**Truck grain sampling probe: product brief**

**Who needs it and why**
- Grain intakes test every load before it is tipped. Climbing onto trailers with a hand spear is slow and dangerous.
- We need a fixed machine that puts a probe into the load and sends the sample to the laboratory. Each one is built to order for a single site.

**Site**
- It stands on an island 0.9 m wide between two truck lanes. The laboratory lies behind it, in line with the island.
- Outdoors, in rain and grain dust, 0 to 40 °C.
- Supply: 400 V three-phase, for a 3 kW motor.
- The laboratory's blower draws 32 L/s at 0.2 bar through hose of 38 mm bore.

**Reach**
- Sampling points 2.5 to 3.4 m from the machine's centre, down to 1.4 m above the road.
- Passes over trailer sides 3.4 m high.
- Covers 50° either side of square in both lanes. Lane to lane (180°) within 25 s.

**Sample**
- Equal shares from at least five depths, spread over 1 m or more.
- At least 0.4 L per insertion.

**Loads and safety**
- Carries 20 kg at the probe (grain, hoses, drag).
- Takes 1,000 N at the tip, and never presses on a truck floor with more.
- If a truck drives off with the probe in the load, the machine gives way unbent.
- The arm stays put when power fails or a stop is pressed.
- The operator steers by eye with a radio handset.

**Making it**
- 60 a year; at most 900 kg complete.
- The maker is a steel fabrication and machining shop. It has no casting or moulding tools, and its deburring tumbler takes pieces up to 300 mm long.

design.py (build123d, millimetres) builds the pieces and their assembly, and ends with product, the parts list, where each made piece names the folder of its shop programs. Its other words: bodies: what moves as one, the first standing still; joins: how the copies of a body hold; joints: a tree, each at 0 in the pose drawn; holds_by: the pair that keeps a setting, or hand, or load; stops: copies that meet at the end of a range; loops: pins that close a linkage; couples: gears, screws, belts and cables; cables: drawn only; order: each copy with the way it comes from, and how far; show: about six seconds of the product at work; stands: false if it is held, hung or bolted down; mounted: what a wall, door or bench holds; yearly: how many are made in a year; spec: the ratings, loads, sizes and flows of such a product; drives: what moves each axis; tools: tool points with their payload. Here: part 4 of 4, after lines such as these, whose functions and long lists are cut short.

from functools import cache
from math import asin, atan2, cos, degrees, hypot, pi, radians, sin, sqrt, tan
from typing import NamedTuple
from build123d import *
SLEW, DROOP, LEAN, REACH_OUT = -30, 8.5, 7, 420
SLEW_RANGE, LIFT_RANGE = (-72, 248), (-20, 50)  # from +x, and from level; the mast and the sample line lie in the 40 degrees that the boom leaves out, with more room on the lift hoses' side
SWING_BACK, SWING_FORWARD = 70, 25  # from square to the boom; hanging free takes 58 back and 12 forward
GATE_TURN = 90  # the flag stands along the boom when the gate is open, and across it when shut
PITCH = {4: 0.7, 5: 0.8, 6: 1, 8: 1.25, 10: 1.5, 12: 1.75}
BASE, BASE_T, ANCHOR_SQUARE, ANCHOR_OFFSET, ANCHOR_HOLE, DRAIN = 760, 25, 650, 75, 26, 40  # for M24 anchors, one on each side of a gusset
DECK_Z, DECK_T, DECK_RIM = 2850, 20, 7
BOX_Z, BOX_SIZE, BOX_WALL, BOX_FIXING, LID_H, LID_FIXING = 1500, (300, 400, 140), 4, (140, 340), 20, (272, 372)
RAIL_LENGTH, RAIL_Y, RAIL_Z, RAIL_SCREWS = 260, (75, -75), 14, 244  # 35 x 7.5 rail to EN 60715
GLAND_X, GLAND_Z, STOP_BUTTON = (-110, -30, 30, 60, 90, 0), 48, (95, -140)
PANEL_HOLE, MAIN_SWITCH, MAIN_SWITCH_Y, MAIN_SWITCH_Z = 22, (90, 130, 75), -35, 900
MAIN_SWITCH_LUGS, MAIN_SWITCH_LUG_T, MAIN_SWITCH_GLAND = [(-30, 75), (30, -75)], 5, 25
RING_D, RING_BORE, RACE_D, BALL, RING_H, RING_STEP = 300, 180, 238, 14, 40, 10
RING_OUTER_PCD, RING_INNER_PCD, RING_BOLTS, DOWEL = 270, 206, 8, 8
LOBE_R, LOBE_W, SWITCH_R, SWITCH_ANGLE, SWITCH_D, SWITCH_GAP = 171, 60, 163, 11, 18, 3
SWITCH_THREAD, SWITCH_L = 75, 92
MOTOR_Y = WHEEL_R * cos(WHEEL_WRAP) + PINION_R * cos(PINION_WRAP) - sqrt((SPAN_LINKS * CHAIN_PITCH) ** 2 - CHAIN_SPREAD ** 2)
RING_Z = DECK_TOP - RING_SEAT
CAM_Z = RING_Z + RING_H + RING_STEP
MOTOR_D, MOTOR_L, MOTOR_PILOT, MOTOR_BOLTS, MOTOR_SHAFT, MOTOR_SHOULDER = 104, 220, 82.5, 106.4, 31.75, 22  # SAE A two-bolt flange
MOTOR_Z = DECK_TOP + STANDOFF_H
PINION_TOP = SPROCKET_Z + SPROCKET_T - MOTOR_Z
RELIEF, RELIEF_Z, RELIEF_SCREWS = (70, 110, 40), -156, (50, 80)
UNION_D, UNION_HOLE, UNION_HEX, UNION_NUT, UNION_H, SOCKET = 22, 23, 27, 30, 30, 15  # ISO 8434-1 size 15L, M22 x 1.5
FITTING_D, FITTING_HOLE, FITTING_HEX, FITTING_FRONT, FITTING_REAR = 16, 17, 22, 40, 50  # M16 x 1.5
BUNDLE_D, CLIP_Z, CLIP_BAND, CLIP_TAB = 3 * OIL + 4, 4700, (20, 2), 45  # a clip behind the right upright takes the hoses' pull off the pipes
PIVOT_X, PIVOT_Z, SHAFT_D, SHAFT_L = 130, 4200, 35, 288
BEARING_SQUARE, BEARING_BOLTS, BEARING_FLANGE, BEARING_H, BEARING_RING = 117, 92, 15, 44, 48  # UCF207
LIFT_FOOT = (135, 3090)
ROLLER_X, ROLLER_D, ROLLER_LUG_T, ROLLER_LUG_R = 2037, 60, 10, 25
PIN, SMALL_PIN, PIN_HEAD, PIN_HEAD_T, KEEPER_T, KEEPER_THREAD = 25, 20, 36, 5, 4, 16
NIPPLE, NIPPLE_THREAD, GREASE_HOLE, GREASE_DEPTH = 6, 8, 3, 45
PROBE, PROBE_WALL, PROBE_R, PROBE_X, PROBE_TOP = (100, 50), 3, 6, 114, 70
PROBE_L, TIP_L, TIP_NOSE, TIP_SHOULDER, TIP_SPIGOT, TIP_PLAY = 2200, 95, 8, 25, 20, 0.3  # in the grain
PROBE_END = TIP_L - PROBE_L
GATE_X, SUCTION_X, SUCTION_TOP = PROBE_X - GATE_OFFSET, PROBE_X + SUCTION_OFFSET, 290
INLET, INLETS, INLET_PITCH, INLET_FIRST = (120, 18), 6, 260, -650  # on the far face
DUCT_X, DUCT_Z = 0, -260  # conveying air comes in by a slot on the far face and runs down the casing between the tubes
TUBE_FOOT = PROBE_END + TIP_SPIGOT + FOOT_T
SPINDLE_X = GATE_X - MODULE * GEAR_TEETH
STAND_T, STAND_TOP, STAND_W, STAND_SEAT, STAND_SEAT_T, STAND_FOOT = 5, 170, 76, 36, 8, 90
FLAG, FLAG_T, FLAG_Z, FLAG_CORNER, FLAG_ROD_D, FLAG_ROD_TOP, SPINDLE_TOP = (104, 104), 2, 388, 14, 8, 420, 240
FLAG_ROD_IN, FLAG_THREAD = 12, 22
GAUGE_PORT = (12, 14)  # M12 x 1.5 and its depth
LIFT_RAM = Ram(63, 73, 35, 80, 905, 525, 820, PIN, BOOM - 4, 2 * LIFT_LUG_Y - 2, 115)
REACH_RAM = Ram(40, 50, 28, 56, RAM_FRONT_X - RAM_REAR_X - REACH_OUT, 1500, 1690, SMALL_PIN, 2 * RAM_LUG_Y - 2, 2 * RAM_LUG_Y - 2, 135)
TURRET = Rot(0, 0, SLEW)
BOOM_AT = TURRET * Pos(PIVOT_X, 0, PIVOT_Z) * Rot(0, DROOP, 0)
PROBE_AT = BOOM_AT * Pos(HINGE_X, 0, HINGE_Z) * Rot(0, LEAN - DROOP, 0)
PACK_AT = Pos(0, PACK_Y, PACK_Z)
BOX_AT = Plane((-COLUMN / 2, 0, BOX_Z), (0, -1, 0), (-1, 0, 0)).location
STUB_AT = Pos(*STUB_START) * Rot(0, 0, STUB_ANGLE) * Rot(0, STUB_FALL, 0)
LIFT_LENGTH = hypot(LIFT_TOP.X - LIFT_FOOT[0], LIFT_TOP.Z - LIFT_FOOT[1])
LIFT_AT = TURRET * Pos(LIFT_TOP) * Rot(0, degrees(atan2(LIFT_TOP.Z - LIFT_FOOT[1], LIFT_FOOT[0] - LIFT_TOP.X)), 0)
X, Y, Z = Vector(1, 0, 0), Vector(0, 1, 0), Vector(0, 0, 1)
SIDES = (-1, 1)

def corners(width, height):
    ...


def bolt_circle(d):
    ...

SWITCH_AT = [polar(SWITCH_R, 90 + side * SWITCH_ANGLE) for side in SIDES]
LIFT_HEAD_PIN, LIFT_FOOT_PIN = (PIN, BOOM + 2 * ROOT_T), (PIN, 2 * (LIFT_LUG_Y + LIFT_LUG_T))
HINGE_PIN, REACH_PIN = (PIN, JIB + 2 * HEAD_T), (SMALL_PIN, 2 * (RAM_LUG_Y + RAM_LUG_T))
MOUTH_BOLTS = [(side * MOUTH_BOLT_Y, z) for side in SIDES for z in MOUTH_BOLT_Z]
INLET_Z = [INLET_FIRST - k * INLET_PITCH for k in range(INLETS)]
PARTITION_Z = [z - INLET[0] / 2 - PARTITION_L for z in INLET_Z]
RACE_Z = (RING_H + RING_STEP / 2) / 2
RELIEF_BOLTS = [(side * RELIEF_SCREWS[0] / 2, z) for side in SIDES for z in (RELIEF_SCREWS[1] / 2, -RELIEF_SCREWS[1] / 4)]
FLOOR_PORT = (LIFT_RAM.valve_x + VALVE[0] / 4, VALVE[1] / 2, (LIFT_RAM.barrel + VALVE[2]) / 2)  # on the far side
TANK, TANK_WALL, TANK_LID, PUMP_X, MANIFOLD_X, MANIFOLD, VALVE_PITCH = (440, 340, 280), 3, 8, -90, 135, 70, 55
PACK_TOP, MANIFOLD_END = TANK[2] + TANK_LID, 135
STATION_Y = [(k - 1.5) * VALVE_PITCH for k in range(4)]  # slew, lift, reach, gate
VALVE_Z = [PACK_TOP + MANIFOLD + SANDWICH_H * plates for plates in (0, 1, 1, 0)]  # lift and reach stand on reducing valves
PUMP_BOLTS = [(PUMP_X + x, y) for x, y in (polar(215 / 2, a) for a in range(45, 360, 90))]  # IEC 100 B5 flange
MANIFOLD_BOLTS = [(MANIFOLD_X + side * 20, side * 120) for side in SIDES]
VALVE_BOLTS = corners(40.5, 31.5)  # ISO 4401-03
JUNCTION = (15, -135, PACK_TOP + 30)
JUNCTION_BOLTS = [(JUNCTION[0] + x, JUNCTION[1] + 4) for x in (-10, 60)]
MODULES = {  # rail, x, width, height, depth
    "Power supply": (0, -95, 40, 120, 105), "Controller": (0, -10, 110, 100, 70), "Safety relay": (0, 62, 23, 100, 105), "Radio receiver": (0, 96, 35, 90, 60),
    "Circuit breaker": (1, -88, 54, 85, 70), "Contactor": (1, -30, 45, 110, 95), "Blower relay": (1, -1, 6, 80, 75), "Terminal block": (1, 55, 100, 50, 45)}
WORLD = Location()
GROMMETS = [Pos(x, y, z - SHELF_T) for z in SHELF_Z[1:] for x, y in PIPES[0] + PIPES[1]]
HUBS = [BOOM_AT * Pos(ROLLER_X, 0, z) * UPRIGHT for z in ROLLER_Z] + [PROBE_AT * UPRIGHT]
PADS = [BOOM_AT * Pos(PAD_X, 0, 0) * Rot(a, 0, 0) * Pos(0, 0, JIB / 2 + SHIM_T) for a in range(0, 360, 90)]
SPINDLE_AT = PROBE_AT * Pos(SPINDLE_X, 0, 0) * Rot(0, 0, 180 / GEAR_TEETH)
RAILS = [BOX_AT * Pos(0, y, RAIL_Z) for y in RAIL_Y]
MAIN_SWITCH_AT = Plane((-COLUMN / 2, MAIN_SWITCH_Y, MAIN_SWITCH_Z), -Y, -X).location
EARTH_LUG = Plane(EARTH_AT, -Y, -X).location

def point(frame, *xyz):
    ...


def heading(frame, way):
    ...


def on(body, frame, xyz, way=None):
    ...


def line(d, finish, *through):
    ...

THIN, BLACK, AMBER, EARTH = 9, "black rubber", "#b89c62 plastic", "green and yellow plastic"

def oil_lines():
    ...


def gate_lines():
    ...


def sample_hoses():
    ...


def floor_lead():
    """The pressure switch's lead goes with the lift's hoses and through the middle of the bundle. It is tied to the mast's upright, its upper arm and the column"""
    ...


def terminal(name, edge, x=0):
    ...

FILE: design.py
def wires():
    def from_box(name, gland, x=0):
        start = terminal(name, -1, GLAND_X[gland] - MODULES[name][1] + x)
        return [on("frame", BOX_AT, start, -Y), *[on("frame", BOX_AT, (start[0], -BOX_SIZE[1] / 2 + y, GLAND_Z), -Y) for y in (15, -35)]]

    def link(a, edge_a, x_a, b, edge_b, x_b, rise=22):
        start, end = terminal(a, edge_a, x_a), terminal(b, edge_b, x_b)
        crest = [on("frame", BOX_AT, ((start[0] + end[0]) / 2, max(edge_a * start[1], edge_a * end[1]) * edge_a + edge_a * rise, start[2]))] if edge_a == edge_b else []
        return line(3, "blue plastic", on("frame", BOX_AT, start, Y * edge_a), *crest, on("frame", BOX_AT, end, -Y * edge_b))

    def to_floor(y, x):
        """Down the column and back along the island, clear of the lanes."""
        return [on("frame", WORLD, (-165, y, 700)), on("frame", WORLD, (x + 20, -100, 160)), on("frame", WORLD, (x, -370, BASE_T + 8), -Y), on("frame", WORLD, (x, -500, 6), -Y)]

    def at_switch(edge):
        return on("frame", MAIN_SWITCH_AT, (0, edge * (MAIN_SWITCH[1] / 2 + MAIN_SWITCH_GLAND), MAIN_SWITCH[2] / 2), -Y)

    lines = [line(10, BLACK, at_switch(-1), *to_floor(-43, -250)),
             line(10, BLACK, *from_box("Circuit breaker", 0), on("frame", WORLD, (-195, 40, 1125)), at_switch(1)),
             line(7, "grey plastic", *from_box("Blower relay", 5), *to_floor(43, -220)),
             line(10, BLACK, *from_box("Contactor", 1), on("frame", WORLD, (-140, 70, 1150)), on("frame", PACK_AT, (PUMP_X - 25, -140, PACK_TOP + 145), Y)),
             line(10, "grey plastic", *from_box("Terminal block", 2), on("frame", WORLD, (-150, 20, 1060)), on("frame", WORLD, (-125, 150, 1005)),
                  on("frame", PACK_AT, (JUNCTION[0] - 20, JUNCTION[1] - 5, JUNCTION[2] - 12), X))]
    lines += [line(4, EARTH, *from_box("Terminal block", 3), on("frame", EARTH_LUG, (0, 26, 3), -Y)),
              line(3, EARTH, on("frame", BOX_AT, terminal("Terminal block", 1, 42), Y), on("frame", BOX_AT, (112, 0, 36)), on("frame", RAILS[0], (RAIL_SCREWS / 2, 0, 5), -Z))]
    for gland in range(2):  # the earth cores of the supply and the motor cable
        x, y = GLAND_X[gland] + 4, -BOX_SIZE[1] / 2
        end = terminal("Terminal block", -1, 7 * gland - 44)
        lines.append(line(3, EARTH, on("frame", BOX_AT, (x, y + 8, GLAND_Z), Y), on("frame", BOX_AT, (x + 22, y + 22 + 12 * gland, GLAND_Z + 14 - 36 * gland), X),
                          on("frame", BOX_AT, (end[0], y + 66, end[2]), Y), on("frame", BOX_AT, end, Y)))
    for side, (x, y) in zip(SIDES, SWITCH_AT):
        lines.append(line(4, "yellow plastic", *from_box("Terminal block", 4, 2.5 * side), on("frame", WORLD, (-140, -140 - 3 * side, 1200 - 5 * side)), on("frame", WORLD, (-125, -175 - 5 * side, 1320)),
                          on("frame", WORLD, (-118, -170 - 5 * side, 1750)), on("frame", WORLD, (-125, 5 * side, 2100)), on("frame", WORLD, (-105 + 5 * side, 140, 2400)),
                          on("frame", WORLD, (x, y, 2680), Z), on("frame", WORLD, (x, y, CAM_Z - SWITCH_GAP - SWITCH_L), Z)))
    for k, (y, z, side) in enumerate((y, z, side) for y, z in zip(STATION_Y, VALVE_Z) for side in SIDES):
        plug, x, crest = (MANIFOLD_X + side * 54, y, z + 85), JUNCTION[0] - 12 + 10 * k, max(VALVE_Z) + 85
        lines.append(line(5, "grey plastic", on("frame", PACK_AT, (x, JUNCTION[1] - 10, JUNCTION[2]), Z), on("frame", PACK_AT, (x + 10, JUNCTION[1] - 8, crest + 10 + 6 * k)),
                          on("frame", PACK_AT, ((x + plug[0]) / 2, (JUNCTION[1] + y) / 2, crest + 60 + 8 * k)), on("frame", PACK_AT, plug, -Z)))
    lines.append(floor_lead())
    lines += [link("Circuit breaker", 1, 2, "Contactor", 1, -8), link("Circuit breaker", 1, -12, "Power supply", -1, -5), link("Power supply", 1, 0, "Controller", 1, -30),
              link("Controller", 1, 20, "Safety relay", 1, -5), link("Safety relay", 1, 5, "Radio receiver", 1, 8), link("Controller", -1, -10, "Contactor", 1, 10),
              link("Controller", -1, 9, "Blower relay", 1, 0), link("Controller", -1, 40, "Terminal block", 1, -25), link("Safety relay", -1, -5, "Terminal block", 1, 2),
              link("Radio receiver", 1, 14, "Controller", 1, 0, rise=55),
              line(4, "red plastic", on("frame", BOX_AT, (*STOP_BUTTON, BOX_SIZE[2] + LID_H - 45), -Z), on("frame", BOX_AT, (85, -90, 80)), on("frame", BOX_AT, (72, -25, 50)),
                   on("frame", BOX_AT, terminal("Safety relay", -1, 6), Y))]
    return lines


# ---------------------------------------------------------------- product

def each(name, count=1, first=1):
    return [f"{name}-{k}" for k in range(first, first + count)]


def ones(*names):
    return [f"{name}-1" for name in names]


def joined(kind, some, others):
    """Each of some to one other, or each to its own."""
    return [[a, b, kind] for a, b in zip(some, others if isinstance(others, list) else [others] * len(some))]


def put(names, frame, way, travel):
    return {"put": [names] if isinstance(names, str) else names, "from": heading(frame, Vector(way)), "travel": travel}


def led(name, frame, *moves):
    return {"put": [name], "path": [heading(frame, move) for move in moves]}


def ringed(name, frame, d, rise):
    return [led(f"{name}-{k + 1}", frame, Z * rise, Vector(x, y) * 4) for k, (x, y) in enumerate(bolt_circle(d))]


def start(name):
    return {"put": [name]}


def group(name, *steps):
    return {"group": name, "steps": list(steps)}


def both(name, frame, travel, count=1, first=1):
    """The near copies from the near side, then the far ones."""
    return [put(each(name, count, first + k * count), frame, Y * side, travel) for k, side in enumerate(SIDES)]


PIN_SHIMS = each("Pin shim", 2) + each("Small pin shim", 2) + each("Pin shim", 3, 3)


def pin_fittings(*numbers):
    return [name for k in numbers for name in (PIN_SHIMS[k - 1], f"Keeper-{k}", f"Keeper screw-{k}", f"Grease nipple-{k}", f"Pin stop-{k}")]


def pinned(name, number, frame, size):
    shim, keeper, screw, greaser, _ = pin_fittings(number)
    return [put(name, frame, Y, size[1] + 10), put(shim, frame, -Y, 10), put(keeper, frame, -Y, 10), put(screw, frame, -Y, 25), put(greaser, frame, Y, 10)]


def thread(male, d, begin, way, length, pitch=None):
    return {"male": male, "d": d, "pitch": pitch or PITCH[d], "from": list(begin), "to": list(Vector(begin) + way * length)}


def made(material, finish, *names, **words):
    return {name: {"folder": name.lower().replace(" ", "_"), "material": material, "finish": finish, **words} for name in names}


def bought(what, finish, material, grams, **words):
    return {"bought": what, "finish": finish, "material": material, "grams": grams, **words}


def ram_pieces(name, what, paint, grams, **words):
    looks = {"barrel": (paint, STEEL), "gland": (paint, "ductile iron"), "valve": (DARK, STEEL), "rod": ("chrome", "steel C45"), "piston": ("steel", STEEL), "piston nut": ("zinc steel", STEEL),
             **{seal: ("black rubber", "rubber NBR") for seal in ("wiper", "rod seal", "gland seal", "piston seal")}}
    return {f"{name} {part}": bought(what, *look, mass, **words.get(part, {})) for (part, look), mass in zip(looks.items(), grams)}


def ram_parts(name):
    return ones(*[f"{name} {part}" for part in ("barrel", "gland", "valve", "wiper", "rod seal", "gland seal")]), ones(*[f"{name} {part}" for part in ("rod", "piston", "piston seal", "piston nut")])


STEEL, MILD, STAINLESS, ACETAL = "structural steel S355", "mild steel S235", "stainless steel 304", "acetal (POM)"
GREY, DARK, YELLOW, ZINC = "#7f7b70 paint", "#5d554a paint", "#e0a810 paint", "zinc steel"
RING_UNIT = "four-point ball slewing bearing 300 x 180, sealed"
MOTOR_UNIT = "hydraulic orbit motor 500 cm3 on taper roller bearings for 20 kN radial, SAE A flange, 1 1/4 inch splined shaft, spring-applied disc brake 500 N m"
BEARING_UNIT = "flange ball bearing UCF207"
ACTUATOR_UNIT = "hydraulic rack-and-pinion rotary actuator, 90 degrees, 25 N m at 70 bar"
TANK_UNIT = "steel oil tank 40 L with lid, filler, level gauge and return filter"
BOX_UNIT = "polyester enclosure 300 x 400 x 160, IP66"
BUTTON_UNIT = "emergency stop button 22 mm, two NC contacts, 24 V"
SWITCH_UNIT = "inductive switch M18, 24 V PNP, 5 mm range"
LIFT_FIXED, LIFT_MOVING = ram_parts("Lift")
REACH_FIXED, REACH_MOVING = ram_parts("Reach")
SCREWS = {"Guard screw": "ISO4017 M6x12", "Ring screw": "ISO4762 M12x40", "Post screw": "ISO4762 M12x70", "Dowel": "ISO2338 8x50", "Plate washer": "ISO7089 M12",
          "Plate screw": "ISO4017 M12x60", "Motor screw": "ISO4762 M12x30", "Relief screw": "ISO4762 M8x50", "Arm washer": "ISO7089 M8", "Arm screw": "ISO4017 M8x16",
          "Bearing washer": "ISO7089 M12", "Bearing screw": "ISO4017 M12x30", "Collar screw": "ISO4026 M8x8", "Boss screw": "ISO4026 M8x10", "Keeper screw": "ISO4017 M8x16", "Fitting nut": "ISO4035 M16x1.5",
          "Mouth screw": "ISO4017 M12x25", "Guide screw": "ISO4017 M8x20", "Pad screw": "ISO4762 M5x12", "Clamp screw": "ISO4017 M6x20", "Skirt screw": "ISO7380 M5x12",
          "Tip screw": "ISO7380 M5x10", "Ear screw": "ISO4017 M6x12", "Actuator screw": "ISO4762 M6x60", "Gear screw": "ISO4026 M6x6", "Flag nut": "ISO4035 M8", "Tank screw": "ISO4017 M10x16",
          "Box screw": "ISO4017 M8x16", "Earth screw": "ISO4017 M8x12", "Rail screw": "ISO4762 M4x10", "Lid screw": "ISO4762 M6x35", "Cable gland": "GLAND M16", "Pump screw": "ISO4017 M12x40",
          "Manifold screw": "ISO4762 M8x80", "Junction screw": "ISO4762 M4x40", "Valve screw": "ISO4762 M5x60", "Stack screw": "ISO4762 M5x100", "Jack screw": "ISO4017 M12x60", "Jack nut": "ISO4035 M12",
          "Clip screw": "ISO4017 M6x12", "Saddle screw": "ISO4762 M6x12", "Switch screw": "ISO4762 M5x12", "Strap screw": "ISO4017 M6x12", "Sleeve screw": "ISO7380 M4x12", "Partition screw": "ISO7380 M4x10"}
FITTING_THREAD = [thread(True, FITTING_D, (0, 0, 0), -Z, 22, 1.5)]
MODULE_NAMES = {"Power supply": ("DIN rail power supply 400 V to 24 V 5 A", 600), "Controller": ("programmable controller 24 V, 16 inputs, 10 outputs of 2 A", 350),
                "Safety relay": ("two-channel safety relay 24 V, 6 A contacts", 200), "Radio receiver": ("radio receiver 24 V for a ten-button handset with stop", 150),
                "Circuit breaker": ("three-pole circuit breaker 400 V 10 A", 350), "Contactor": ("contactor 400 V 9 A with overload relay, 24 V coil", 550),
                "Blower relay": ("DIN rail coupling relay, 24 V coil, one 6 A contact", 35), "Terminal block": ("DIN rail terminal block, 16 ways with earth", 150)}

PIECES = {
    **made(STEEL, DARK, "Base plate", "Column", "Gusset", "Pack shelf", "Slew stop", "Jack lug", "Bulkhead", "Barrel lug", "Mouth flange", "Roller plate", "Roller lug"),
    **made(STEEL, DARK, "Deck", threads=[thread(False, SWITCH_D, (x, y, 0), Z, DECK_T, 1) for x, y in SWITCH_AT]),
    **made(MILD, DARK, "Guard cleat", "Mast foot", "Mast upright", "Mast head bar", "Right mast arm", "Left mast arm", "Mast shelf", "Top shelf", "Clip lug",
           "Tall pipe", "Short pipe", "Tail bar"),
    **made("steel DC01", "#6f675c paint", "Front guard", "Rear guard"),
    **made(STEEL, GREY, "Post flange", "Post", "Post cap", "Cheek", "Cheek web", "Lift lug", "Outer boom", "Root plate", "Pivot boss", "Stop plate", "Head plate", "Head doubler",
           "Rod lug", "Hinge boss", "Hanger plate", "Hanger back", "Clamp plate", "Pin stop"),
    **made(STEEL, "#5f6063 paint", "Inner boom"),
    **made(MILD, GREY, "Near bracket", "Far bracket", "Near head bracket", "Far head bracket"),
    **made(STEEL, ZINC, "Cam disc", "Sprocket spacer", "Motor plate", "Motor standoff", "Keeper"),
    **made("steel C45", ZINC, "Slew sprocket", "Roller"),
    **made("case-hardening steel 16MnCr5", ZINC, "Gate gear"),
    **made("alloy steel 42CrMo4", ZINC, "Pivot shaft", "Lift head pin", "Lift foot pin", "Reach pin", "Hinge pin"),
    **made("phosphor bronze", "bronze", "Pin bush", "Gate bush"),
    **made(ACETAL, "black plastic", "Tail pad", "Side guide", "Sample wiper", "Tail ring", "Probe foot", "Gate sleeve", "Partition"),
    **made(STAINLESS, "stainless steel", "Sample stub", "Stub saddle", "Sample sleeve", "Sample slider", "Slider ear", "Pad shim", "Suction pipe", "Gate tube", "Gate plug", "Probe tip"),
    **made(STAINLESS, "stainless steel", "Flag rod", threads=[thread(True, FLAG_ROD_D, (0, 0, -FLAG_ROD_IN), Z, FLAG_THREAD)]),
    **made(STAINLESS, GREY, "Probe top", "Stand cheek", "Stand seat"),
    **made(STAINLESS, YELLOW, "Probe casing", "Casing lug", "Flag"),
    **made("rubber EPDM", "#66656a rubber", "Skirt"),
    **{name: {"bought": size} for name, size in SCREWS.items()},
    **{name: {"bought": SCREWS[name], "material": STAINLESS, "finish": "stainless steel"} for name in ("Tip screw", "Skirt screw", "Ear screw", "Actuator screw", "Flag nut", "Lid screw", "Sleeve screw", "Partition screw", "Saddle screw")},
    "Outer ring": bought(RING_UNIT, "steel", "alloy steel 42CrMo4", 7300, threads=[thread(False, 12, (x, y, 0), Z, 28) for x, y in bolt_circle(RING_OUTER_PCD)]),
    "Inner ring": bought(RING_UNIT, "steel", "alloy steel 42CrMo4", 6600, threads=[thread(False, 12, (x, y, RING_H + RING_STEP), -Z, 28) for x, y in bolt_circle(RING_INNER_PCD)]),
    "Slew motor": bought(MOTOR_UNIT, "black paint", "cast iron", 15000, threads=[thread(False, 8, (x, -MOTOR_D / 2, RELIEF_Z + z), Y, 16) for x, z in RELIEF_BOLTS]),
    "Motor shaft": bought(MOTOR_UNIT, "steel", "alloy steel 42CrMo4", 1100, threads=[thread(False, 8, (0, 0, PINION_TOP - 1), -Z, KEEPER_THREAD)]),
    "Guide sleeve": bought("knurled compression limiter for M8, 11 x 10.2", ZINC, MILD, 3),
    "Pad sleeve": bought("knurled compression limiter for M5, 7.5 x 6", ZINC, MILD, 1),
    "Wiper clip": bought("worm-drive hose clip 40 to 60, 9 wide", "stainless steel", STAINLESS, 20),
    "Sleeve clip": bought("worm-drive hose clip 32 to 50, 9 wide", "stainless steel", STAINLESS, 20),
    "Slider seal": bought("rod lip seal 38 x 44 x 5.5, polyurethane", "black rubber", "TPU", 3),
    "Sleeve grommet": bought("rubber grommet 45 x 51 for 3 mm sheet", BLACK, "rubber EPDM", 8),
    "Pipe grommet": bought("rubber grommet 15 x 23 for 4 mm sheet", BLACK, "rubber NBR", 4),
    "Bundle clip": bought(f"rubber-lined P-clip {BUNDLE_D} x {CLIP_BAND[0]}", ZINC, MILD, 48),
    "Hose strap": bought("rubber hose strap with ring", "#3a302a rubber", "rubber EPDM", 50),
    "Strap washer": bought("large washer ISO 7093 6.4 x 18", "stainless steel", STAINLESS, 3),
    "Grease nipple": bought("grease nipple DIN 71412 A M6", ZINC, MILD, 3, threads=[thread(True, NIPPLE, (0, 0, 0), -Z, 5.5)]),
    "Ear spacer": bought("spacer sleeve 6.4 x 9 x 3.5", "stainless steel", STAINLESS, 1),
    "Ear washer": bought("large washer ISO 7093 6.4 x 18", "stainless steel", STAINLESS, 3),
    "Gear key": bought("parallel key DIN 6885 A 5 x 5 x 25", "steel", "steel C45", 5),
    "Box washer": bought("bonded sealing washer 8.4 x 19", ZINC, MILD, 3),
    "Pin shim": bought("shim ring DIN 988 25 x 35 x 1", ZINC, "steel DC01", 4),
    "Small pin shim": bought("shim ring DIN 988 20 x 28 x 1", ZINC, "steel DC01", 2),
    "Motor sprocket": bought("sprocket ANSI 80B11, hardened teeth, bore splined 1 1/4 inch 14T", "blackened steel", "steel C45", 900),
    "Chain": bought("roller chain ANSI 80, 56 links with press-fit connecting link, 14.7 kN working load", "blackened steel", "steel C45", 3800),
    "Relief valve": bought("hydraulic double overcentre valve G3/8, relieving at 75 bar, flanged to the motor", DARK, STEEL, 2200),
    "Limit switch": bought(SWITCH_UNIT, "nickel", "brass C360", 110, threads=[thread(True, SWITCH_D, (0, 0, 0), -Z, SWITCH_THREAD, 1)]),
    "Switch nut": bought("thin nut M18 x 1", "nickel", "brass C360", 8, threads=[thread(False, SWITCH_D, (0, 0, 0), Z, 4, 1)]),
    "Pipe union": bought("bulkhead union ISO 8434-1 15L, cutting ring to 3/8 hose", ZINC, MILD, 160, threads=[thread(True, UNION_D, (0, 0, 0), -Z, 22, 1.5)]),
    "Union nut": bought("bulkhead lock nut M22 x 1.5", ZINC, MILD, 25, threads=[thread(False, UNION_D, (0, 0, 0), Z, 8, 1.5)]),
    "Pipe elbow": bought("elbow ISO 8434-1 15L, cutting ring to 3/8 hose", DARK, MILD, 150),
    "Bulkhead fitting": bought("bulkhead hose union M16 x 1.5", ZINC, MILD, 110, threads=FITTING_THREAD),
    "Hose cuff": bought("conductive hose cuff 38 with worm-drive clip", AMBER, "TPU", 60),
    "Sleeve cuff": bought("conductive hose cuff 45 with worm-drive clip", "#3f7fb5 plastic", "TPU", 65),
    "Bearing housing": bought(BEARING_UNIT, "#4c5248 paint", "cast iron", 1100),
    "Bearing insert": bought(BEARING_UNIT, "steel", "bearing steel 100Cr6", 400, threads=[thread(False, 8, (0, SHAFT_D / 2, BEARING_H - 6), Y, 6.5)]),
    **ram_pieces("Lift", "hydraulic cylinder 63/35 x 525, bushed eyes, with vented counterbalance valve 7.5 MPa, pilot ratio 1", GREY, (8600, 1700, 1100, 6500, 1300, 110, 10, 10, 4, 15),
                 valve={"threads": [thread(False, GAUGE_PORT[0], FLOOR_PORT, -Y, GAUGE_PORT[1], 1.5)]}),
    **ram_pieces("Reach", "hydraulic cylinder 40/28 x 1500, bushed eyes, with double counterbalance valve 2.1 and 4 MPa", DARK, (9500, 650, 1500, 8700, 360, 45, 7, 7, 3, 9)),
    "Gate actuator": bought(ACTUATOR_UNIT, "#2e2a2a paint", "aluminium 6061-T6", 2800),
    "Actuator spindle": bought(ACTUATOR_UNIT, "steel", "alloy steel 42CrMo4", 550, threads=[thread(False, 8, (0, 0, SPINDLE_TOP), -Z, 16)]),
    "Tank": bought(TANK_UNIT, GREY, MILD, 15000),
    "Tank lid": bought(TANK_UNIT, GREY, MILD, 8500, threads=[thread(False, d, (x, y, TANK[2]), Z, TANK_LID)
                                                             for d, points in ((8, MANIFOLD_BOLTS), (4, JUNCTION_BOLTS)) for x, y in points]
                       + [thread(False, 12, (x, y, PACK_TOP), -Z, 2 * TANK_LID) for x, y in PUMP_BOLTS]),
    "Pump": bought("pressure-compensated vane pump 14 cm3, 20 L/min, 86 bar, with coupling, bellhousing and strainer", "aluminium", "cast iron", 14000),
    "Pump motor": bought("three-phase motor IEC 100 B5, 400 V 3 kW, 1450 rpm", "#3f5a73 paint", "aluminium A380", 24000),
    "Manifold": bought("four-station ISO 4401-03 manifold with 100 bar relief valve and four throttles", "aluminium", "aluminium 6061-T6", 3500,
                       threads=[thread(False, 5, (MANIFOLD_X + x, station + y, PACK_TOP + MANIFOLD), -Z, 12) for station in STATION_Y for x, y in VALVE_BOLTS]),
    "Lift reducing valve": bought("hydraulic sandwich reducing valve ISO 4401-03 in the lowering line, set to 39 bar, with plugged gauge port", ZINC, STEEL, 1100),
    "Reach reducing valve": bought("hydraulic sandwich reducing valve ISO 4401-03 in both lines, set to 19 bar out and 36 bar in", ZINC, STEEL, 1300),
    "Valve junction": bought("M12 junction box, 10 ways, 24 V 4 A a way", "black plastic", "PBT-GF30", 200),
    "Pressure switch": bought("pressure switch 10 to 100 bar, set to 37, 24 V, IP67, M12 x 1.5", ZINC, MILD, 150, threads=[thread(True, GAUGE_PORT[0], (0, 0, 0), -Z, 10, 1.5)]),
    "Solenoid valve": bought("4/3 solenoid valve ISO 4401-03, P shut and A and B to tank at rest, 24 V 30 W", "black paint", "cast iron", 2000),
    "Control box": bought(BOX_UNIT, "light grey plastic", "PBT-GF30 V0", 2400, threads=[thread(False, 6, (x, y, BOX_SIZE[2]), -Z, 20) for x, y in corners(*LID_FIXING)]
                          + [thread(False, 4, (x, y, RAIL_Z), -Z, 11) for x, y in corners(RAIL_SCREWS, 2 * RAIL_Y[0])]
                          + [thread(False, 16, (x, -BOX_SIZE[1] / 2, GLAND_Z), Y, BOX_WALL, 1.5) for x in GLAND_X]),
    "Control lid": bought("lid with gasket for the " + BOX_UNIT, "light grey plastic", "PBT-GF30 V0", 1000),
    "Earth lug": bought("ring terminal M8 for 6 mm2", "nickel", "copper", 3),
    "Earth lock washer": bought("toothed lock washer DIN 6798 A 8.4", ZINC, "spring steel", 1),
    "DIN rail": bought("DIN rail 35 x 7.5 x 260", ZINC, "galvanised steel DX51D", 90),
    **{name: bought(what, "grey plastic", "PC V0", grams) for name, (what, grams) in MODULE_NAMES.items()},
    "Stop button": bought(BUTTON_UNIT, "red plastic", "PA6 V0", 70, threads=[thread(True, 22, (0, 0, 0), -Z, 14, 1.5)]),
    "Button nut": bought("lock nut M22 x 1.5", "black plastic", "PA6", 4, threads=[thread(False, 22, (0, 0, 0), Z, 6, 1.5)]),
    "Main switch": bought("enclosed three-pole main switch 400 V 25 A, IP65, padlockable handle, with earth terminal and glands", "light grey plastic", "PC V0", 450),
}

BODIES = {
    "frame": ["Base plate-1"],
    "motor shaft": ones("Motor shaft", "Motor sprocket") + ["Keeper-8", "Keeper screw-8"],
    "turret": ones("Inner ring", "Dowel", "Cam disc", "Sprocket spacer", "Slew sprocket", "Post flange", "Post", "Post cap", "Cheek web", "Tail bar", "Hose strap", "Strap washer", "Strap screw", "Lift foot pin")
    + each("Post screw", 8) + each("Cheek", 2) + each("Lift lug", 2) + each("Bearing housing", 2) + each("Bearing washer", 8) + each("Bearing screw", 8) + pin_fittings(2),
    "boom": ones("Outer boom", "Pivot shaft", "Bulkhead", "Mouth flange", "Roller plate", "Sample sleeve", "Sample wiper", "Slider seal", "Wiper clip", "Sleeve cuff", "Lift head pin", "Reach pin") + REACH_FIXED
    + [name for piece in ("Bearing insert", "Collar screw", "Boss screw", "Root plate", "Pivot boss", "Barrel lug", "Near bracket", "Far bracket", "Side guide", "Hinge pin", "Sleeve grommet", "Sleeve clip") for name in each(piece, 2)]
    + each("Bulkhead fitting", 8) + each("Fitting nut", 8) + each("Mouth screw", 6) + each("Roller lug", 4) + each("Guide sleeve", 4) + each("Guide screw", 4)
    + pin_fittings(1, 3, 5, 6),
    "lift barrel": LIFT_FIXED + ["Pressure switch-1"],
    "lift rod": LIFT_MOVING,
    "upper roller": ["Roller-1"] + each("Pin bush", 2),
    "lower roller": ["Roller-2"] + each("Pin bush", 2, 3),
    "jib": ones("Inner boom", "Stop plate", "Near head bracket", "Far head bracket", "Sample slider", "Tail ring", "Slider ear") + REACH_MOVING
    + each("Ear spacer", 2) + each("Ear washer", 2) + each("Ear screw", 2) + each("Pad shim", 4) + each("Tail pad", 4) + each("Pad sleeve", 8) + each("Pad screw", 8)
    + each("Head plate", 2) + each("Head doubler", 2) + each("Rod lug", 2) + ["Reach pin-2", "Hinge pin-3", "Hose cuff-2"] + pin_fittings(4, 7),
    "probe": ones("Hinge boss", "Hanger back", "Clamp plate", "Probe casing", "Casing lug", "Probe top", "Suction pipe", "Probe foot", "Probe tip", "Stand seat", "Gate actuator")
    + each("Gate sleeve", INLETS) + each("Sleeve screw", 2 * INLETS)
    + each("Gate bush", 2) + each("Stand cheek", 2) + each("Pin bush", 2, 5) + each("Hanger plate", 2) + each("Clamp screw", 6) + each("Skirt", 2) + each("Skirt screw", 4) + each("Tip screw", 4) + each("Actuator screw", 4) + ["Hose cuff-3"],
    "gate": ones("Gate tube", "Gate plug", "Gear key", "Gate gear", "Gear screw") + each("Partition", INLETS) + each("Partition screw", INLETS),
    "spindle": ones("Actuator spindle", "Flag rod", "Flag nut", "Flag") + ["Gear key-2", "Gate gear-2", "Gear screw-2"],
}

# Carbon steel is MAG-welded with fillets; the probe and the sample pipes are TIG-welded.
JOINS = [
    *joined("weld", ones("Base plate", "Deck", "Pack shelf") + each("Gusset", 6), "Column-1"), *joined("weld", each("Gusset", 4), "Base plate-1"),
    *joined("weld", each("Gusset", 2, 5), "Pack shelf-1"), *joined("weld", each("Guard cleat", 8) + ones("Slew stop", "Jack lug"), "Deck-1"),
    *[join for upright, arm in zip(each("Mast upright", 2), ("Left mast arm", "Right mast arm"))
      for join in joined("weld", ones("Mast foot", "Mast head bar", "Top shelf") + each("Mast shelf", 4) + each(arm, 2), upright)],
    ["Sample stub-1", "Stub saddle-1", "weld"], ["Clip lug-1", "Mast upright-2", "weld"],
    *joined("weld", each("Pin stop", 7), ["Root plate-2", "Lift lug-2", "Barrel lug-2", "Rod lug-2", "Roller lug-2", "Roller lug-4", "Head plate-2"]),
    *joined("crimp", each("Tall pipe", 3) + each("Short pipe", 3), each("Pipe union", 6)), *joined("crimp", each("Tall pipe", 3) + each("Short pipe", 3), each("Pipe elbow", 6)),
    ["Dowel-1", "Inner ring-1", "press"],
    *joined("weld", ones("Post flange", "Post cap") + each("Cheek", 2) + each("Lift lug", 2), "Post-1"), *joined("weld", each("Cheek", 2), "Cheek web-1"), ["Tail bar-1", "Post cap-1", "weld"],
    *joined("weld", ones("Bulkhead", "Mouth flange") + each("Root plate", 2) + each("Barrel lug", 2) + each("Near bracket", 2) + each("Far bracket", 2), "Outer boom-1"),
    *joined("weld", each("Pivot boss", 2), each("Root plate", 2)), *joined("weld", each("Roller lug", 4), "Roller plate-1"),
    ["Sample wiper-1", "Sample sleeve-1", "press"], ["Wiper clip-1", "Sample wiper-1", "clamp"], *joined("clamp", each("Sleeve clip", 2), "Sample sleeve-1"),
    ["Tail ring-1", "Sample slider-1", "snap"],
    *joined("press", each("Pin bush", 6), [name for name in ("Roller-1", "Roller-2", "Hinge boss-1") for _ in SIDES]),
    *joined("clamp", each("Hose cuff", 3) + ["Sleeve cuff-1"], ones("Sample stub", "Sample slider", "Suction pipe", "Sample sleeve")),
    *joined("weld", ones("Stop plate", "Near head bracket", "Far head bracket") + each("Head plate", 2) + each("Rod lug", 2), "Inner boom-1"),
    *joined("weld", each("Head doubler", 2), each("Head plate", 2)), ["Sample slider-1", "Slider ear-1", "weld"],
    *joined("weld", each("Hanger plate", 2), "Hinge boss-1"), *joined("weld", each("Hanger plate", 2), "Hanger back-1"),
    *joined("weld", ones("Probe casing", "Suction pipe") + each("Stand cheek", 2), "Probe top-1"), *joined("weld", each("Stand cheek", 2), "Stand seat-1"),
    ["Gate plug-1", "Gate tube-1", "weld"], ["Flag-1", "Flag rod-1", "weld"],
    ["Casing lug-1", "Probe casing-1", "weld"], *joined("press", each("Gate bush", 2), "Probe top-1"),
    *joined("press", each("Guide sleeve", 4) + each("Pad sleeve", 8), [name for name in each("Side guide", 2)[::-1] + each("Tail pad", 4) for _ in SIDES]),
    *[[f"{name}-1", f"DIN rail-{size[0] + 1}", "snap"] for name, size in MODULES.items()],
]

B, P = BOOM_AT, PROBE_AT
ORDER = [
    start("Base plate-1"), put("Column-1", WORLD, Z, 30), *[put(f"Gusset-{k + 1}", Rot(0, 0, 90 * k), X + Z, 30) for k in range(4)], put("Pack shelf-1", WORLD, Y, 30),
    put(each("Gusset", 2, 5), WORLD, Y - Z, 30), put("Deck-1", WORLD, Z, 30), put(each("Guard cleat", 8) + ones("Slew stop", "Jack lug"), WORLD, Z, 30),
    group("slewing ring", {"put": ones("Outer ring", "Inner ring")}, put("Dowel-1", WORLD, Z, 20)),  # pressed on the bench, with an anvil under the inner ring
    put("@slewing ring", WORLD, Z, 70), *ringed("Ring screw", WORLD, RING_OUTER_PCD, -50), put(each("Limit switch", 2), WORLD, -Z, 80), put(each("Switch nut", 2), WORLD, -Z, 70),
    group("slew drive", {"put": ones("Slew motor", "Motor shaft")}, put("Motor plate-1", WORLD, Z, 70), *[led(f"Motor screw-{k + 1}", WORLD, -Z * 32, X * side * 80) for k, side in enumerate(SIDES)],
          put("Motor sprocket-1", WORLD, Z, 45), put("Keeper-8", WORLD, Z, 10), put("Keeper screw-8", WORLD, Z, 25)),
    put(each("Motor standoff", 4), WORLD, Z, 30), put("@slew drive", WORLD, Z, 330), put(each("Plate washer", 4), WORLD, Z, 20), put(each("Plate screw", 4), WORLD, Z, 70),
    group("jack", start("Jack screw-1"), put("Jack nut-1", WORLD, -Y, 50)), put("@jack", WORLD, Y, 45),
    put("Relief valve-1", WORLD, -Y, 30), put(each("Relief screw", 4), WORLD, -Y, 60),
    group("turret", start("Post flange-1"), put("Post-1", WORLD, Z, 30), put("Post cap-1", WORLD, Z, 30), put("Tail bar-1", WORLD, Z, 30), put(each("Lift lug", 2), TURRET, X, 30), put("Pin stop-2", B, Y, 10),
          *both("Cheek", TURRET, 30), put("Cheek web-1", TURRET, X, 220), *[put(name, B, -Y, 20) for name in ones("Hose strap", "Strap washer", "Strap screw")]),

    *[put(name, WORLD, Z, 50) for name in ones("Cam disc", "Sprocket spacer", "Slew sprocket")], put("@turret", WORLD, Z, 50), *ringed("Post screw", TURRET, RING_INNER_PCD, 75),
    {"put": ["Chain-1"], "in_place": "opened"}, led("Front guard-1", WORLD, -Y * 200, Z * 130, -Y * 100), put("Rear guard-1", WORLD, Y, 220),
    *[put(each("Guard screw", 8)[k::2], WORLD, X * side, 20) for k, side in enumerate(SIDES)],
    group("roller frame", start("Roller plate-1"), put(each("Roller lug", 4), B, X, 20), put(each("Pin stop", 2, 5), B, Y, 10),
          *[step for k in range(2) for step in (group(f"roller {k + 1}", start(f"Roller-{k + 1}"), put(f"Pin bush-{2 * k + 1}", B, Y, 30), put(f"Pin bush-{2 * k + 2}", B, -Y, 30)),
                                                put(f"@roller {k + 1}", B, X, 70), *pinned(f"Hinge pin-{k + 1}", 5 + k, B, HINGE_PIN))],
          put(each("Side guide", 2), B, X, 90), put(each("Guide sleeve", 4), B, X, 20), put(each("Guide screw", 4), B, X, 30)),
    group("inner boom", start("Inner boom-1"), put("Stop plate-1", B, X, 30), put(each("Rod lug", 2), B, Z, 30), *both("Head plate", B, 30), *both("Head doubler", B, 30),
          put(["Pin stop-4", "Pin stop-7"], B, Y, 10),
          put("Near head bracket-1", B, -Y, 30), put("Far head bracket-1", B, Y, 30), put("@roller frame", B, -X, 1650),
          group("slider", start("Sample slider-1"), put("Slider ear-1", B, X, 130)), put("@slider", B, X, 1810),
          *[put(each(name, 2), B, -X, 20) for name in ("Ear spacer", "Ear washer", "Ear screw")],
          group("wiper", start("Sample wiper-1"), put("Slider seal-1", B, -X, 30), put("Wiper clip-1", B, -X, 20)), put("@wiper", B, -X, 1340), put("Tail ring-1", B, -X, 30),
          *[step for k, pad in enumerate(PADS) for step in (put(f"Pad shim-{k + 1}", pad, Z, 20), put(f"Tail pad-{k + 1}", pad, Z, 20),
                                                            *[put(each(name, 2, 2 * k + 1), pad, Z, 25) for name in ("Pad sleeve", "Pad screw")])]),
    group("boom", start("Outer boom-1"), put("Mouth flange-1", B, X, 30), *both("Root plate", B, 30), *both("Pivot boss", B, 50), put(each("Barrel lug", 2), B, Z, 30), put("Bulkhead-1", B, Z, 30),
          put(each("Near bracket", 2), B, -Y, 30), put(each("Far bracket", 2), B, Y, 30), put(["Pin stop-1", "Pin stop-3"], B, Y, 10),
          put(each("Sleeve grommet", 2), B, X, 15), put("Sleeve clip-1", B, -X, 50), put("Sample sleeve-1", B, X, 1770), put("Sleeve clip-2", B, X, 240),
          *[led(f"{name}-{k + 1}", B, X * way * 55, Z * 200) for name, way in (("Bulkhead fitting", 1), ("Fitting nut", -1)) for k in (1, 0, 3, 2, 4, 5, 6, 7)],
          put("@inner boom", B, X, 1680), *[led(f"Mouth screw-{k + 1}", B, X * 30, Y * y * 2) for k, (y, _) in enumerate(MOUTH_BOLTS)],
          put(REACH_FIXED + REACH_MOVING, B, Z, 80), *pinned("Reach pin-1", 3, B, REACH_PIN), *pinned("Reach pin-2", 4, B, REACH_PIN),
          put("Sleeve cuff-1", B, -X, 50), put("Hose cuff-2", B, X, 50)),
    put("@boom", TURRET, X + Z, 300), put("Pivot shaft-1", B, -Y, 290),
    *[put([f"Bearing housing-{k + 1}", f"Bearing insert-{k + 1}"], B, Y * side, 60) for k, side in enumerate(SIDES)],
    *both("Bearing washer", B, 35, 4), *both("Bearing screw", B, 40, 4),
    put(each("Collar screw", 2), WORLD, Z, 15), put(each("Boss screw", 2), B, Z, 15),
    {"put": LIFT_FIXED + LIFT_MOVING, "path": [heading(B, X * 230), heading(B, -Z * 20), heading(B, -Y * 400)]}, *pinned("Lift head pin-1", 1, B, LIFT_HEAD_PIN), *pinned("Lift foot pin-1", 2, B, LIFT_FOOT_PIN),
    put("Pressure switch-1", B, Y, 20),
    group("hanger", start("Hanger back-1"), *both("Hanger plate", P, 30), put("Hinge boss-1", P, Y, 100), put("Pin bush-5", P, Y, 30), put("Pin bush-6", P, -Y, 30),
          *both("Skirt", P, 20), *both("Skirt screw", P, 20, 2)),
    put("@hanger", B, X, 230), *pinned("Hinge pin-3", 7, B, HINGE_PIN),
    group("gate", start("Gate tube-1"), put("Gate plug-1", P, Z, 25),
          *[put(f"Partition-{k + 1}", P, -Z, round(z - TUBE_FOOT) + 80) for k, z in enumerate(PARTITION_Z)], put(each("Partition screw", INLETS), P, X, 15)),
    group("flag", start("Flag rod-1"), put("Flag-1", P, -Y, 20), put("Flag nut-1", P, -Z, 20)),
    group("actuator", {"put": ones("Gate actuator", "Actuator spindle")}, put("Gear key-2", SPINDLE_AT, X, 10), put("Gate gear-2", P, -Z, 50), put("Gear screw-2", SPINDLE_AT, -Y, 12)),
    group("probe", start("Probe top-1"), put("Suction pipe-1", P, -Z, 230), put("Probe casing-1", P, -Z, 2180), put("Casing lug-1", P, -X, 10), put(each("Stand cheek", 2), P, Z, 20), put("Stand seat-1", P, Z, 20),
          *[put(f"Gate sleeve-{k + 1}", P, -Z, z - PROBE_END + 120) for k, z in enumerate(INLET_Z)], put(each("Sleeve screw", 2 * INLETS), P, Y, 15),
          put(each("Gate bush", 2), P, Z, 20), put("@gate", P, -Z, 2240), put("Probe foot-1", P, -Z, 50), put("Probe tip-1", P, -Z, 30),
          *[put(each("Tip screw", 4)[k::2], P, Y * side, 15) for k, side in enumerate(SIDES)], put("Gear key-1", P, X, 10), put("Gate gear-1", P, Z, 40), put("Gear screw-1", P, -Y, 12),
          put("@actuator", P, Z, 220), put(each("Actuator screw", 4), P, Z, 70), put("@flag", P, Z, 20), put("Hose cuff-3", P, Z, 50)),
    put("@probe", P, X, 180), put("Clamp plate-1", P, X, 20), put(each("Clamp screw", 6), P, X, 30),
    group("mast", start("Mast foot-1"), put(each("Mast upright", 2), WORLD, Z, 30), put(each("Mast shelf", 4) + ones("Top shelf", "Mast head bar"), WORLD, -Y, 30),
          put("Clip lug-1", WORLD, Y, 30),
          put(each("Right mast arm", 2) + each("Left mast arm", 2), WORLD, Y, 60), put(each("Pipe union", 6), WORLD, Z, 60), put(each("Union nut", 6), WORLD, -Z, 50),
          put(each("Pipe grommet", len(GROMMETS)), WORLD, Z, 15), put(each("Tall pipe", 3) + each("Short pipe", 3), WORLD, Z, 4700), put("Bundle clip-1", WORLD, -X, 20), put("Clip screw-1", WORLD, -X, 20),
          group("stub", start("Stub saddle-1"), put("Sample stub-1", WORLD, Z, 30)), put("@stub", WORLD, Z, 20), put(each("Saddle screw", 2), WORLD, -Z, 20),
          *[led(name, WORLD, Z * 100, -Y * 150) for name in each("Pipe elbow", 3, 4)], put(each("Pipe elbow", 3), WORLD, Z, 25), put("Hose cuff-1", STUB_AT, -X, 50)),
    put("@mast", WORLD, -Y, 600), *[put(each(name, 4, 1 + 4 * k), WORLD, X * side, 25) for name in ("Arm washer", "Arm screw") for k, side in enumerate(SIDES)],
    group("power unit", {"put": ones("Tank", "Tank lid")}, put("Pump-1", WORLD, Z, 290), put("Pump motor-1", WORLD, Z, 20), put(each("Pump screw", 4), WORLD, Z, 50),
          put(ones("Manifold", "Valve junction"), WORLD, Z, 40), put(each("Manifold screw", 2) + each("Junction screw", 2), WORLD, Z, 90),
          put(ones("Lift reducing valve", "Reach reducing valve"), WORLD, Z, 20),
          put(each("Solenoid valve", 4), WORLD, Z, 20), put(each("Valve screw", 8) + each("Stack screw", 8), WORLD, Z, 110)),
    put("@power unit", WORLD, Y, 450), put(each("Tank screw", 4), WORLD, Z, 25),
    group("control box", start("Control box-1"),
          put(each("DIN rail", 2), BOX_AT, Z, 140), put(each("Rail screw", 4), BOX_AT, Z, 140), put(ones(*MODULES), BOX_AT, Z, 140), put(each("Cable gland", len(GLAND_X)), BOX_AT, -Y, 15)),
    put("@control box", BOX_AT, Z, 30), put(each("Box washer", 4), BOX_AT, Z, 150), put(each("Box screw", 4), BOX_AT, Z, 150), put("Main switch-1", BOX_AT, Z, 20), put(each("Switch screw", 2), BOX_AT, Z, 20),
    *[put(name, BOX_AT, Z, 20) for name in ones("Earth lug", "Earth lock washer", "Earth screw")],
    group("lid", start("Control lid-1"), put("Stop button-1", BOX_AT, Z, 50), put("Button nut-1", BOX_AT, -Z, 45)),
    put("@lid", BOX_AT, Z, 40), put(each("Lid screw", 4), BOX_AT, Z, 45),
]

ACROSS = heading(B, Y)
SQUARE = DROOP - LEAN  # how far forward of square to the boom the probe hangs
TIP = point(P, PROBE_X, 0, -PROBE_L)

product = {
    "name": "Truck grain sampling probe",
    "yearly": 60,
    "pieces": PIECES,
    "bodies": BODIES,
    "joins": JOINS,
    "joints": [
        {"name": "slew", "type": "hinge", "on": "frame", "moves": "turret", "at": [0, 0, RING_Z + RACE_Z], "axis": [0, 0, 1], "range": [a - SLEW for a in SLEW_RANGE]},
        {"name": "slew motor", "type": "hinge", "on": "frame", "moves": "motor shaft", "at": [0, MOTOR_Y, MOTOR_Z], "axis": [0, 0, 1]},
        {"name": "lift", "type": "hinge", "on": "turret", "moves": "boom", "at": point(B, 0, 0, 0), "axis": heading(B, -Y), "range": [a + DROOP for a in LIFT_RANGE]},
        {"name": "lift barrel", "type": "hinge", "on": "boom", "moves": "lift barrel", "at": point(LIFT_AT, 0, 0, 0), "axis": ACROSS},
        {"name": "lift rod", "type": "slide", "on": "lift barrel", "moves": "lift rod", "at": point(LIFT_AT, LIFT_RAM.nose, 0, 0), "axis": heading(LIFT_AT, X),
         "range": [LIFT_RAM.closed - LIFT_LENGTH, LIFT_RAM.closed + LIFT_RAM.stroke - LIFT_LENGTH]},
        {"name": "reach", "type": "slide", "on": "boom", "moves": "jib", "at": point(B, ROLLER_X, 0, 0), "axis": heading(B, X), "range": [-REACH_OUT, REACH_RAM.stroke - REACH_OUT]},
        *[{"name": name, "type": "hinge", "on": "boom", "moves": name, "at": point(at, 0, 0, 0), "axis": ACROSS} for name, at in zip(("upper roller", "lower roller"), HUBS)],
        {"name": "swing", "type": "hinge", "on": "jib", "moves": "probe", "at": point(P, 0, 0, 0), "axis": ACROSS, "range": [SQUARE - SWING_FORWARD, SQUARE + SWING_BACK], "holds_by": "load"},
        {"name": "gate", "type": "hinge", "on": "probe", "moves": "gate", "at": point(P, GATE_X, 0, PROBE_TOP), "axis": heading(P, -Z), "range": [0, GATE_TURN]},
        {"name": "spindle", "type": "hinge", "on": "probe", "moves": "spindle", "at": point(P, SPINDLE_X, 0, STAND_TOP), "axis": heading(P, -Z)},
    ],
    "stops": [{"joint": "swing", "at": SQUARE + SWING_BACK, "between": ["Hanger plate-1", "Stop plate-1"]},
              {"joint": "swing", "at": SQUARE - SWING_FORWARD, "between": ["Hanger plate-1", "Inner boom-1"]},
              {"joint": "reach", "at": -REACH_OUT, "between": ["Reach rod-1", "Reach barrel-1"]},
              {"joint": "reach", "at": REACH_RAM.stroke - REACH_OUT, "between": ["Reach piston-1", "Reach gland-1"]}],
    "loops": [{"between": ["lift rod", "turret"], "at": point(TURRET, LIFT_FOOT[0], 0, LIFT_FOOT[1]), "axis": ACROSS}],
    "couples": [{"follows": "slew motor", "drive": "slew", "between": ["Motor sprocket-1", "Slew sprocket-1"], "belt": "Chain-1"},
                {"follows": "spindle", "drive": "gate", "ratio": -1, "between": ["Gate gear-2", "Gate gear-1"]},
                {"follows": "lower roller", "drive": "reach", "between": ["Roller-2", "Inner boom-1"], "friction": True}],  # the upper roller bears only when the probe pushes
    # Slew: 500 cm3 through 39:11, 1500 N m at 68 bar; the overcentre valves give way at 75. The chain pulls 10.4 kN, and 13.2 when driven back, of 14.7 allowed.
    # The slew's parking brake is in its motor; it is open while the pump runs, so a truck that moves off with the probe swings the boom against the valves alone.
    "drives": [{"joint": "slew", "by": ["Slew motor-1", "Motor shaft-1"], "rated": 1500, "peak": 1640, "speed": 9, "brake": True},
               {"joint": "lift", "by": ["Lift barrel-1", "Lift rod-1"], "rated": 7000, "peak": 8200, "speed": 5, "brake": True},
               {"joint": "reach", "by": ["Reach barrel-1", "Reach rod-1"], "rated": 2200, "peak": 2300, "speed": 200, "brake": True},
               {"joint": "gate", "by": ["Gate actuator-1", "Actuator spindle-1"], "rated": 24, "peak": 29, "speed": 180, "brake": False}],
    "tools": [{"on": "Probe tip-1", "at": TIP, "payload_kg": 20}],
    # 400 V three-phase, 7 A: site cable, padlockable main switch, circuit breaker, contactor with overload relay, pump motor (3 kW, 6.3 A), each by 4 x 2.5 mm2 with earth.
    # Earth: from the terminal block to the upper rail and to the column's own screw.
    # The sample hoses are antistatic. Their wire helix is bared and clamped on the pipe under each cuff, which earths the sleeve in its grommets through the stub and the mast.
    # 24 V, 5 A: power supply, for controller, radio receiver and safety relay. The safety relay's contacts feed the controller's outputs.
    # Outputs: the contactor's coil, the blower relay, and eight valve coils of 1.3 A through the terminal block, a 16-core cable and the valve junction.
    # Inputs: the handset's ten buttons by a lead from the radio receiver; two slew limit switches on their own leads; the floor-sensing pressure switch through the valve junction.
    # The stop button and the handset's stop open the safety relay, which drops the contactor, the blower relay and all coils; the brake and the load valves then hold the boom.
    # Oil, 86 bar on demand: pump, pressure hose, manifold; back by the return hose and the filter. The slew motor's case drains to the tank's lid.
    # Valve 1 goes to the slew motor; valves 2 to 4 up the mast's pipes to the lift cylinder, the reach cylinder and the gate actuator.
    # The pressure switch sits on the lift cylinder, past the line's losses, and stops the descent at 0.4 to 0.8 kN. Slew and reach then stay blocked until the boom has been raised.
    # Air: the laboratory's 2.2 kW blower draws 32 L/s through the sample stub, 23 m/s in the widest tube. The blower relay starts it by a two-core cable, and only with the gate shut.
    "cables": oil_lines() + gate_lines() + sample_hoses() + wires(),
    "order": ORDER,
    "show": [{"move": {"gate": GATE_TURN}, "seconds": 0.6}, {"move": {"lift": 45, "swing": 45}, "seconds": 1.4}, {"move": {"slew": 180, "reach": 900}, "seconds": 1.8},
             {"move": {"lift": 0, "swing": 0}, "seconds": 1.2}, {"move": {"gate": 0}, "seconds": 0.5}, {"move": {"gate": GATE_TURN}, "seconds": 0.5},
             {"move": {"lift": 45, "swing": 45}, "seconds": 1.2}, {"move": {"slew": 0, "reach": 0}, "seconds": 1.2}, {"move": {"lift": 0, "swing": 0, "gate": 0}, "seconds": 1}],
    "stands": False,
    "mounted": ["Base plate-1", "Mast foot-1"],
    "spec": {"grams": 805000, "volts": 400, "watts": 3000, "loads": [{"on": "Probe tip-1", "newtons": 1000, "way": heading(P, Z), "at": TIP}],
             "flows": [{"of": "air", "bar": 0.2, "in": point(P, PROBE_X + DUCT_X, PROBE[1] / 2 - 2 * PROBE_WALL, DUCT_Z), "out": point(P, SUCTION_X, 0, SUCTION_TOP - 10), "open": {"gate": GATE_TURN}, "bore": 10}]},
}
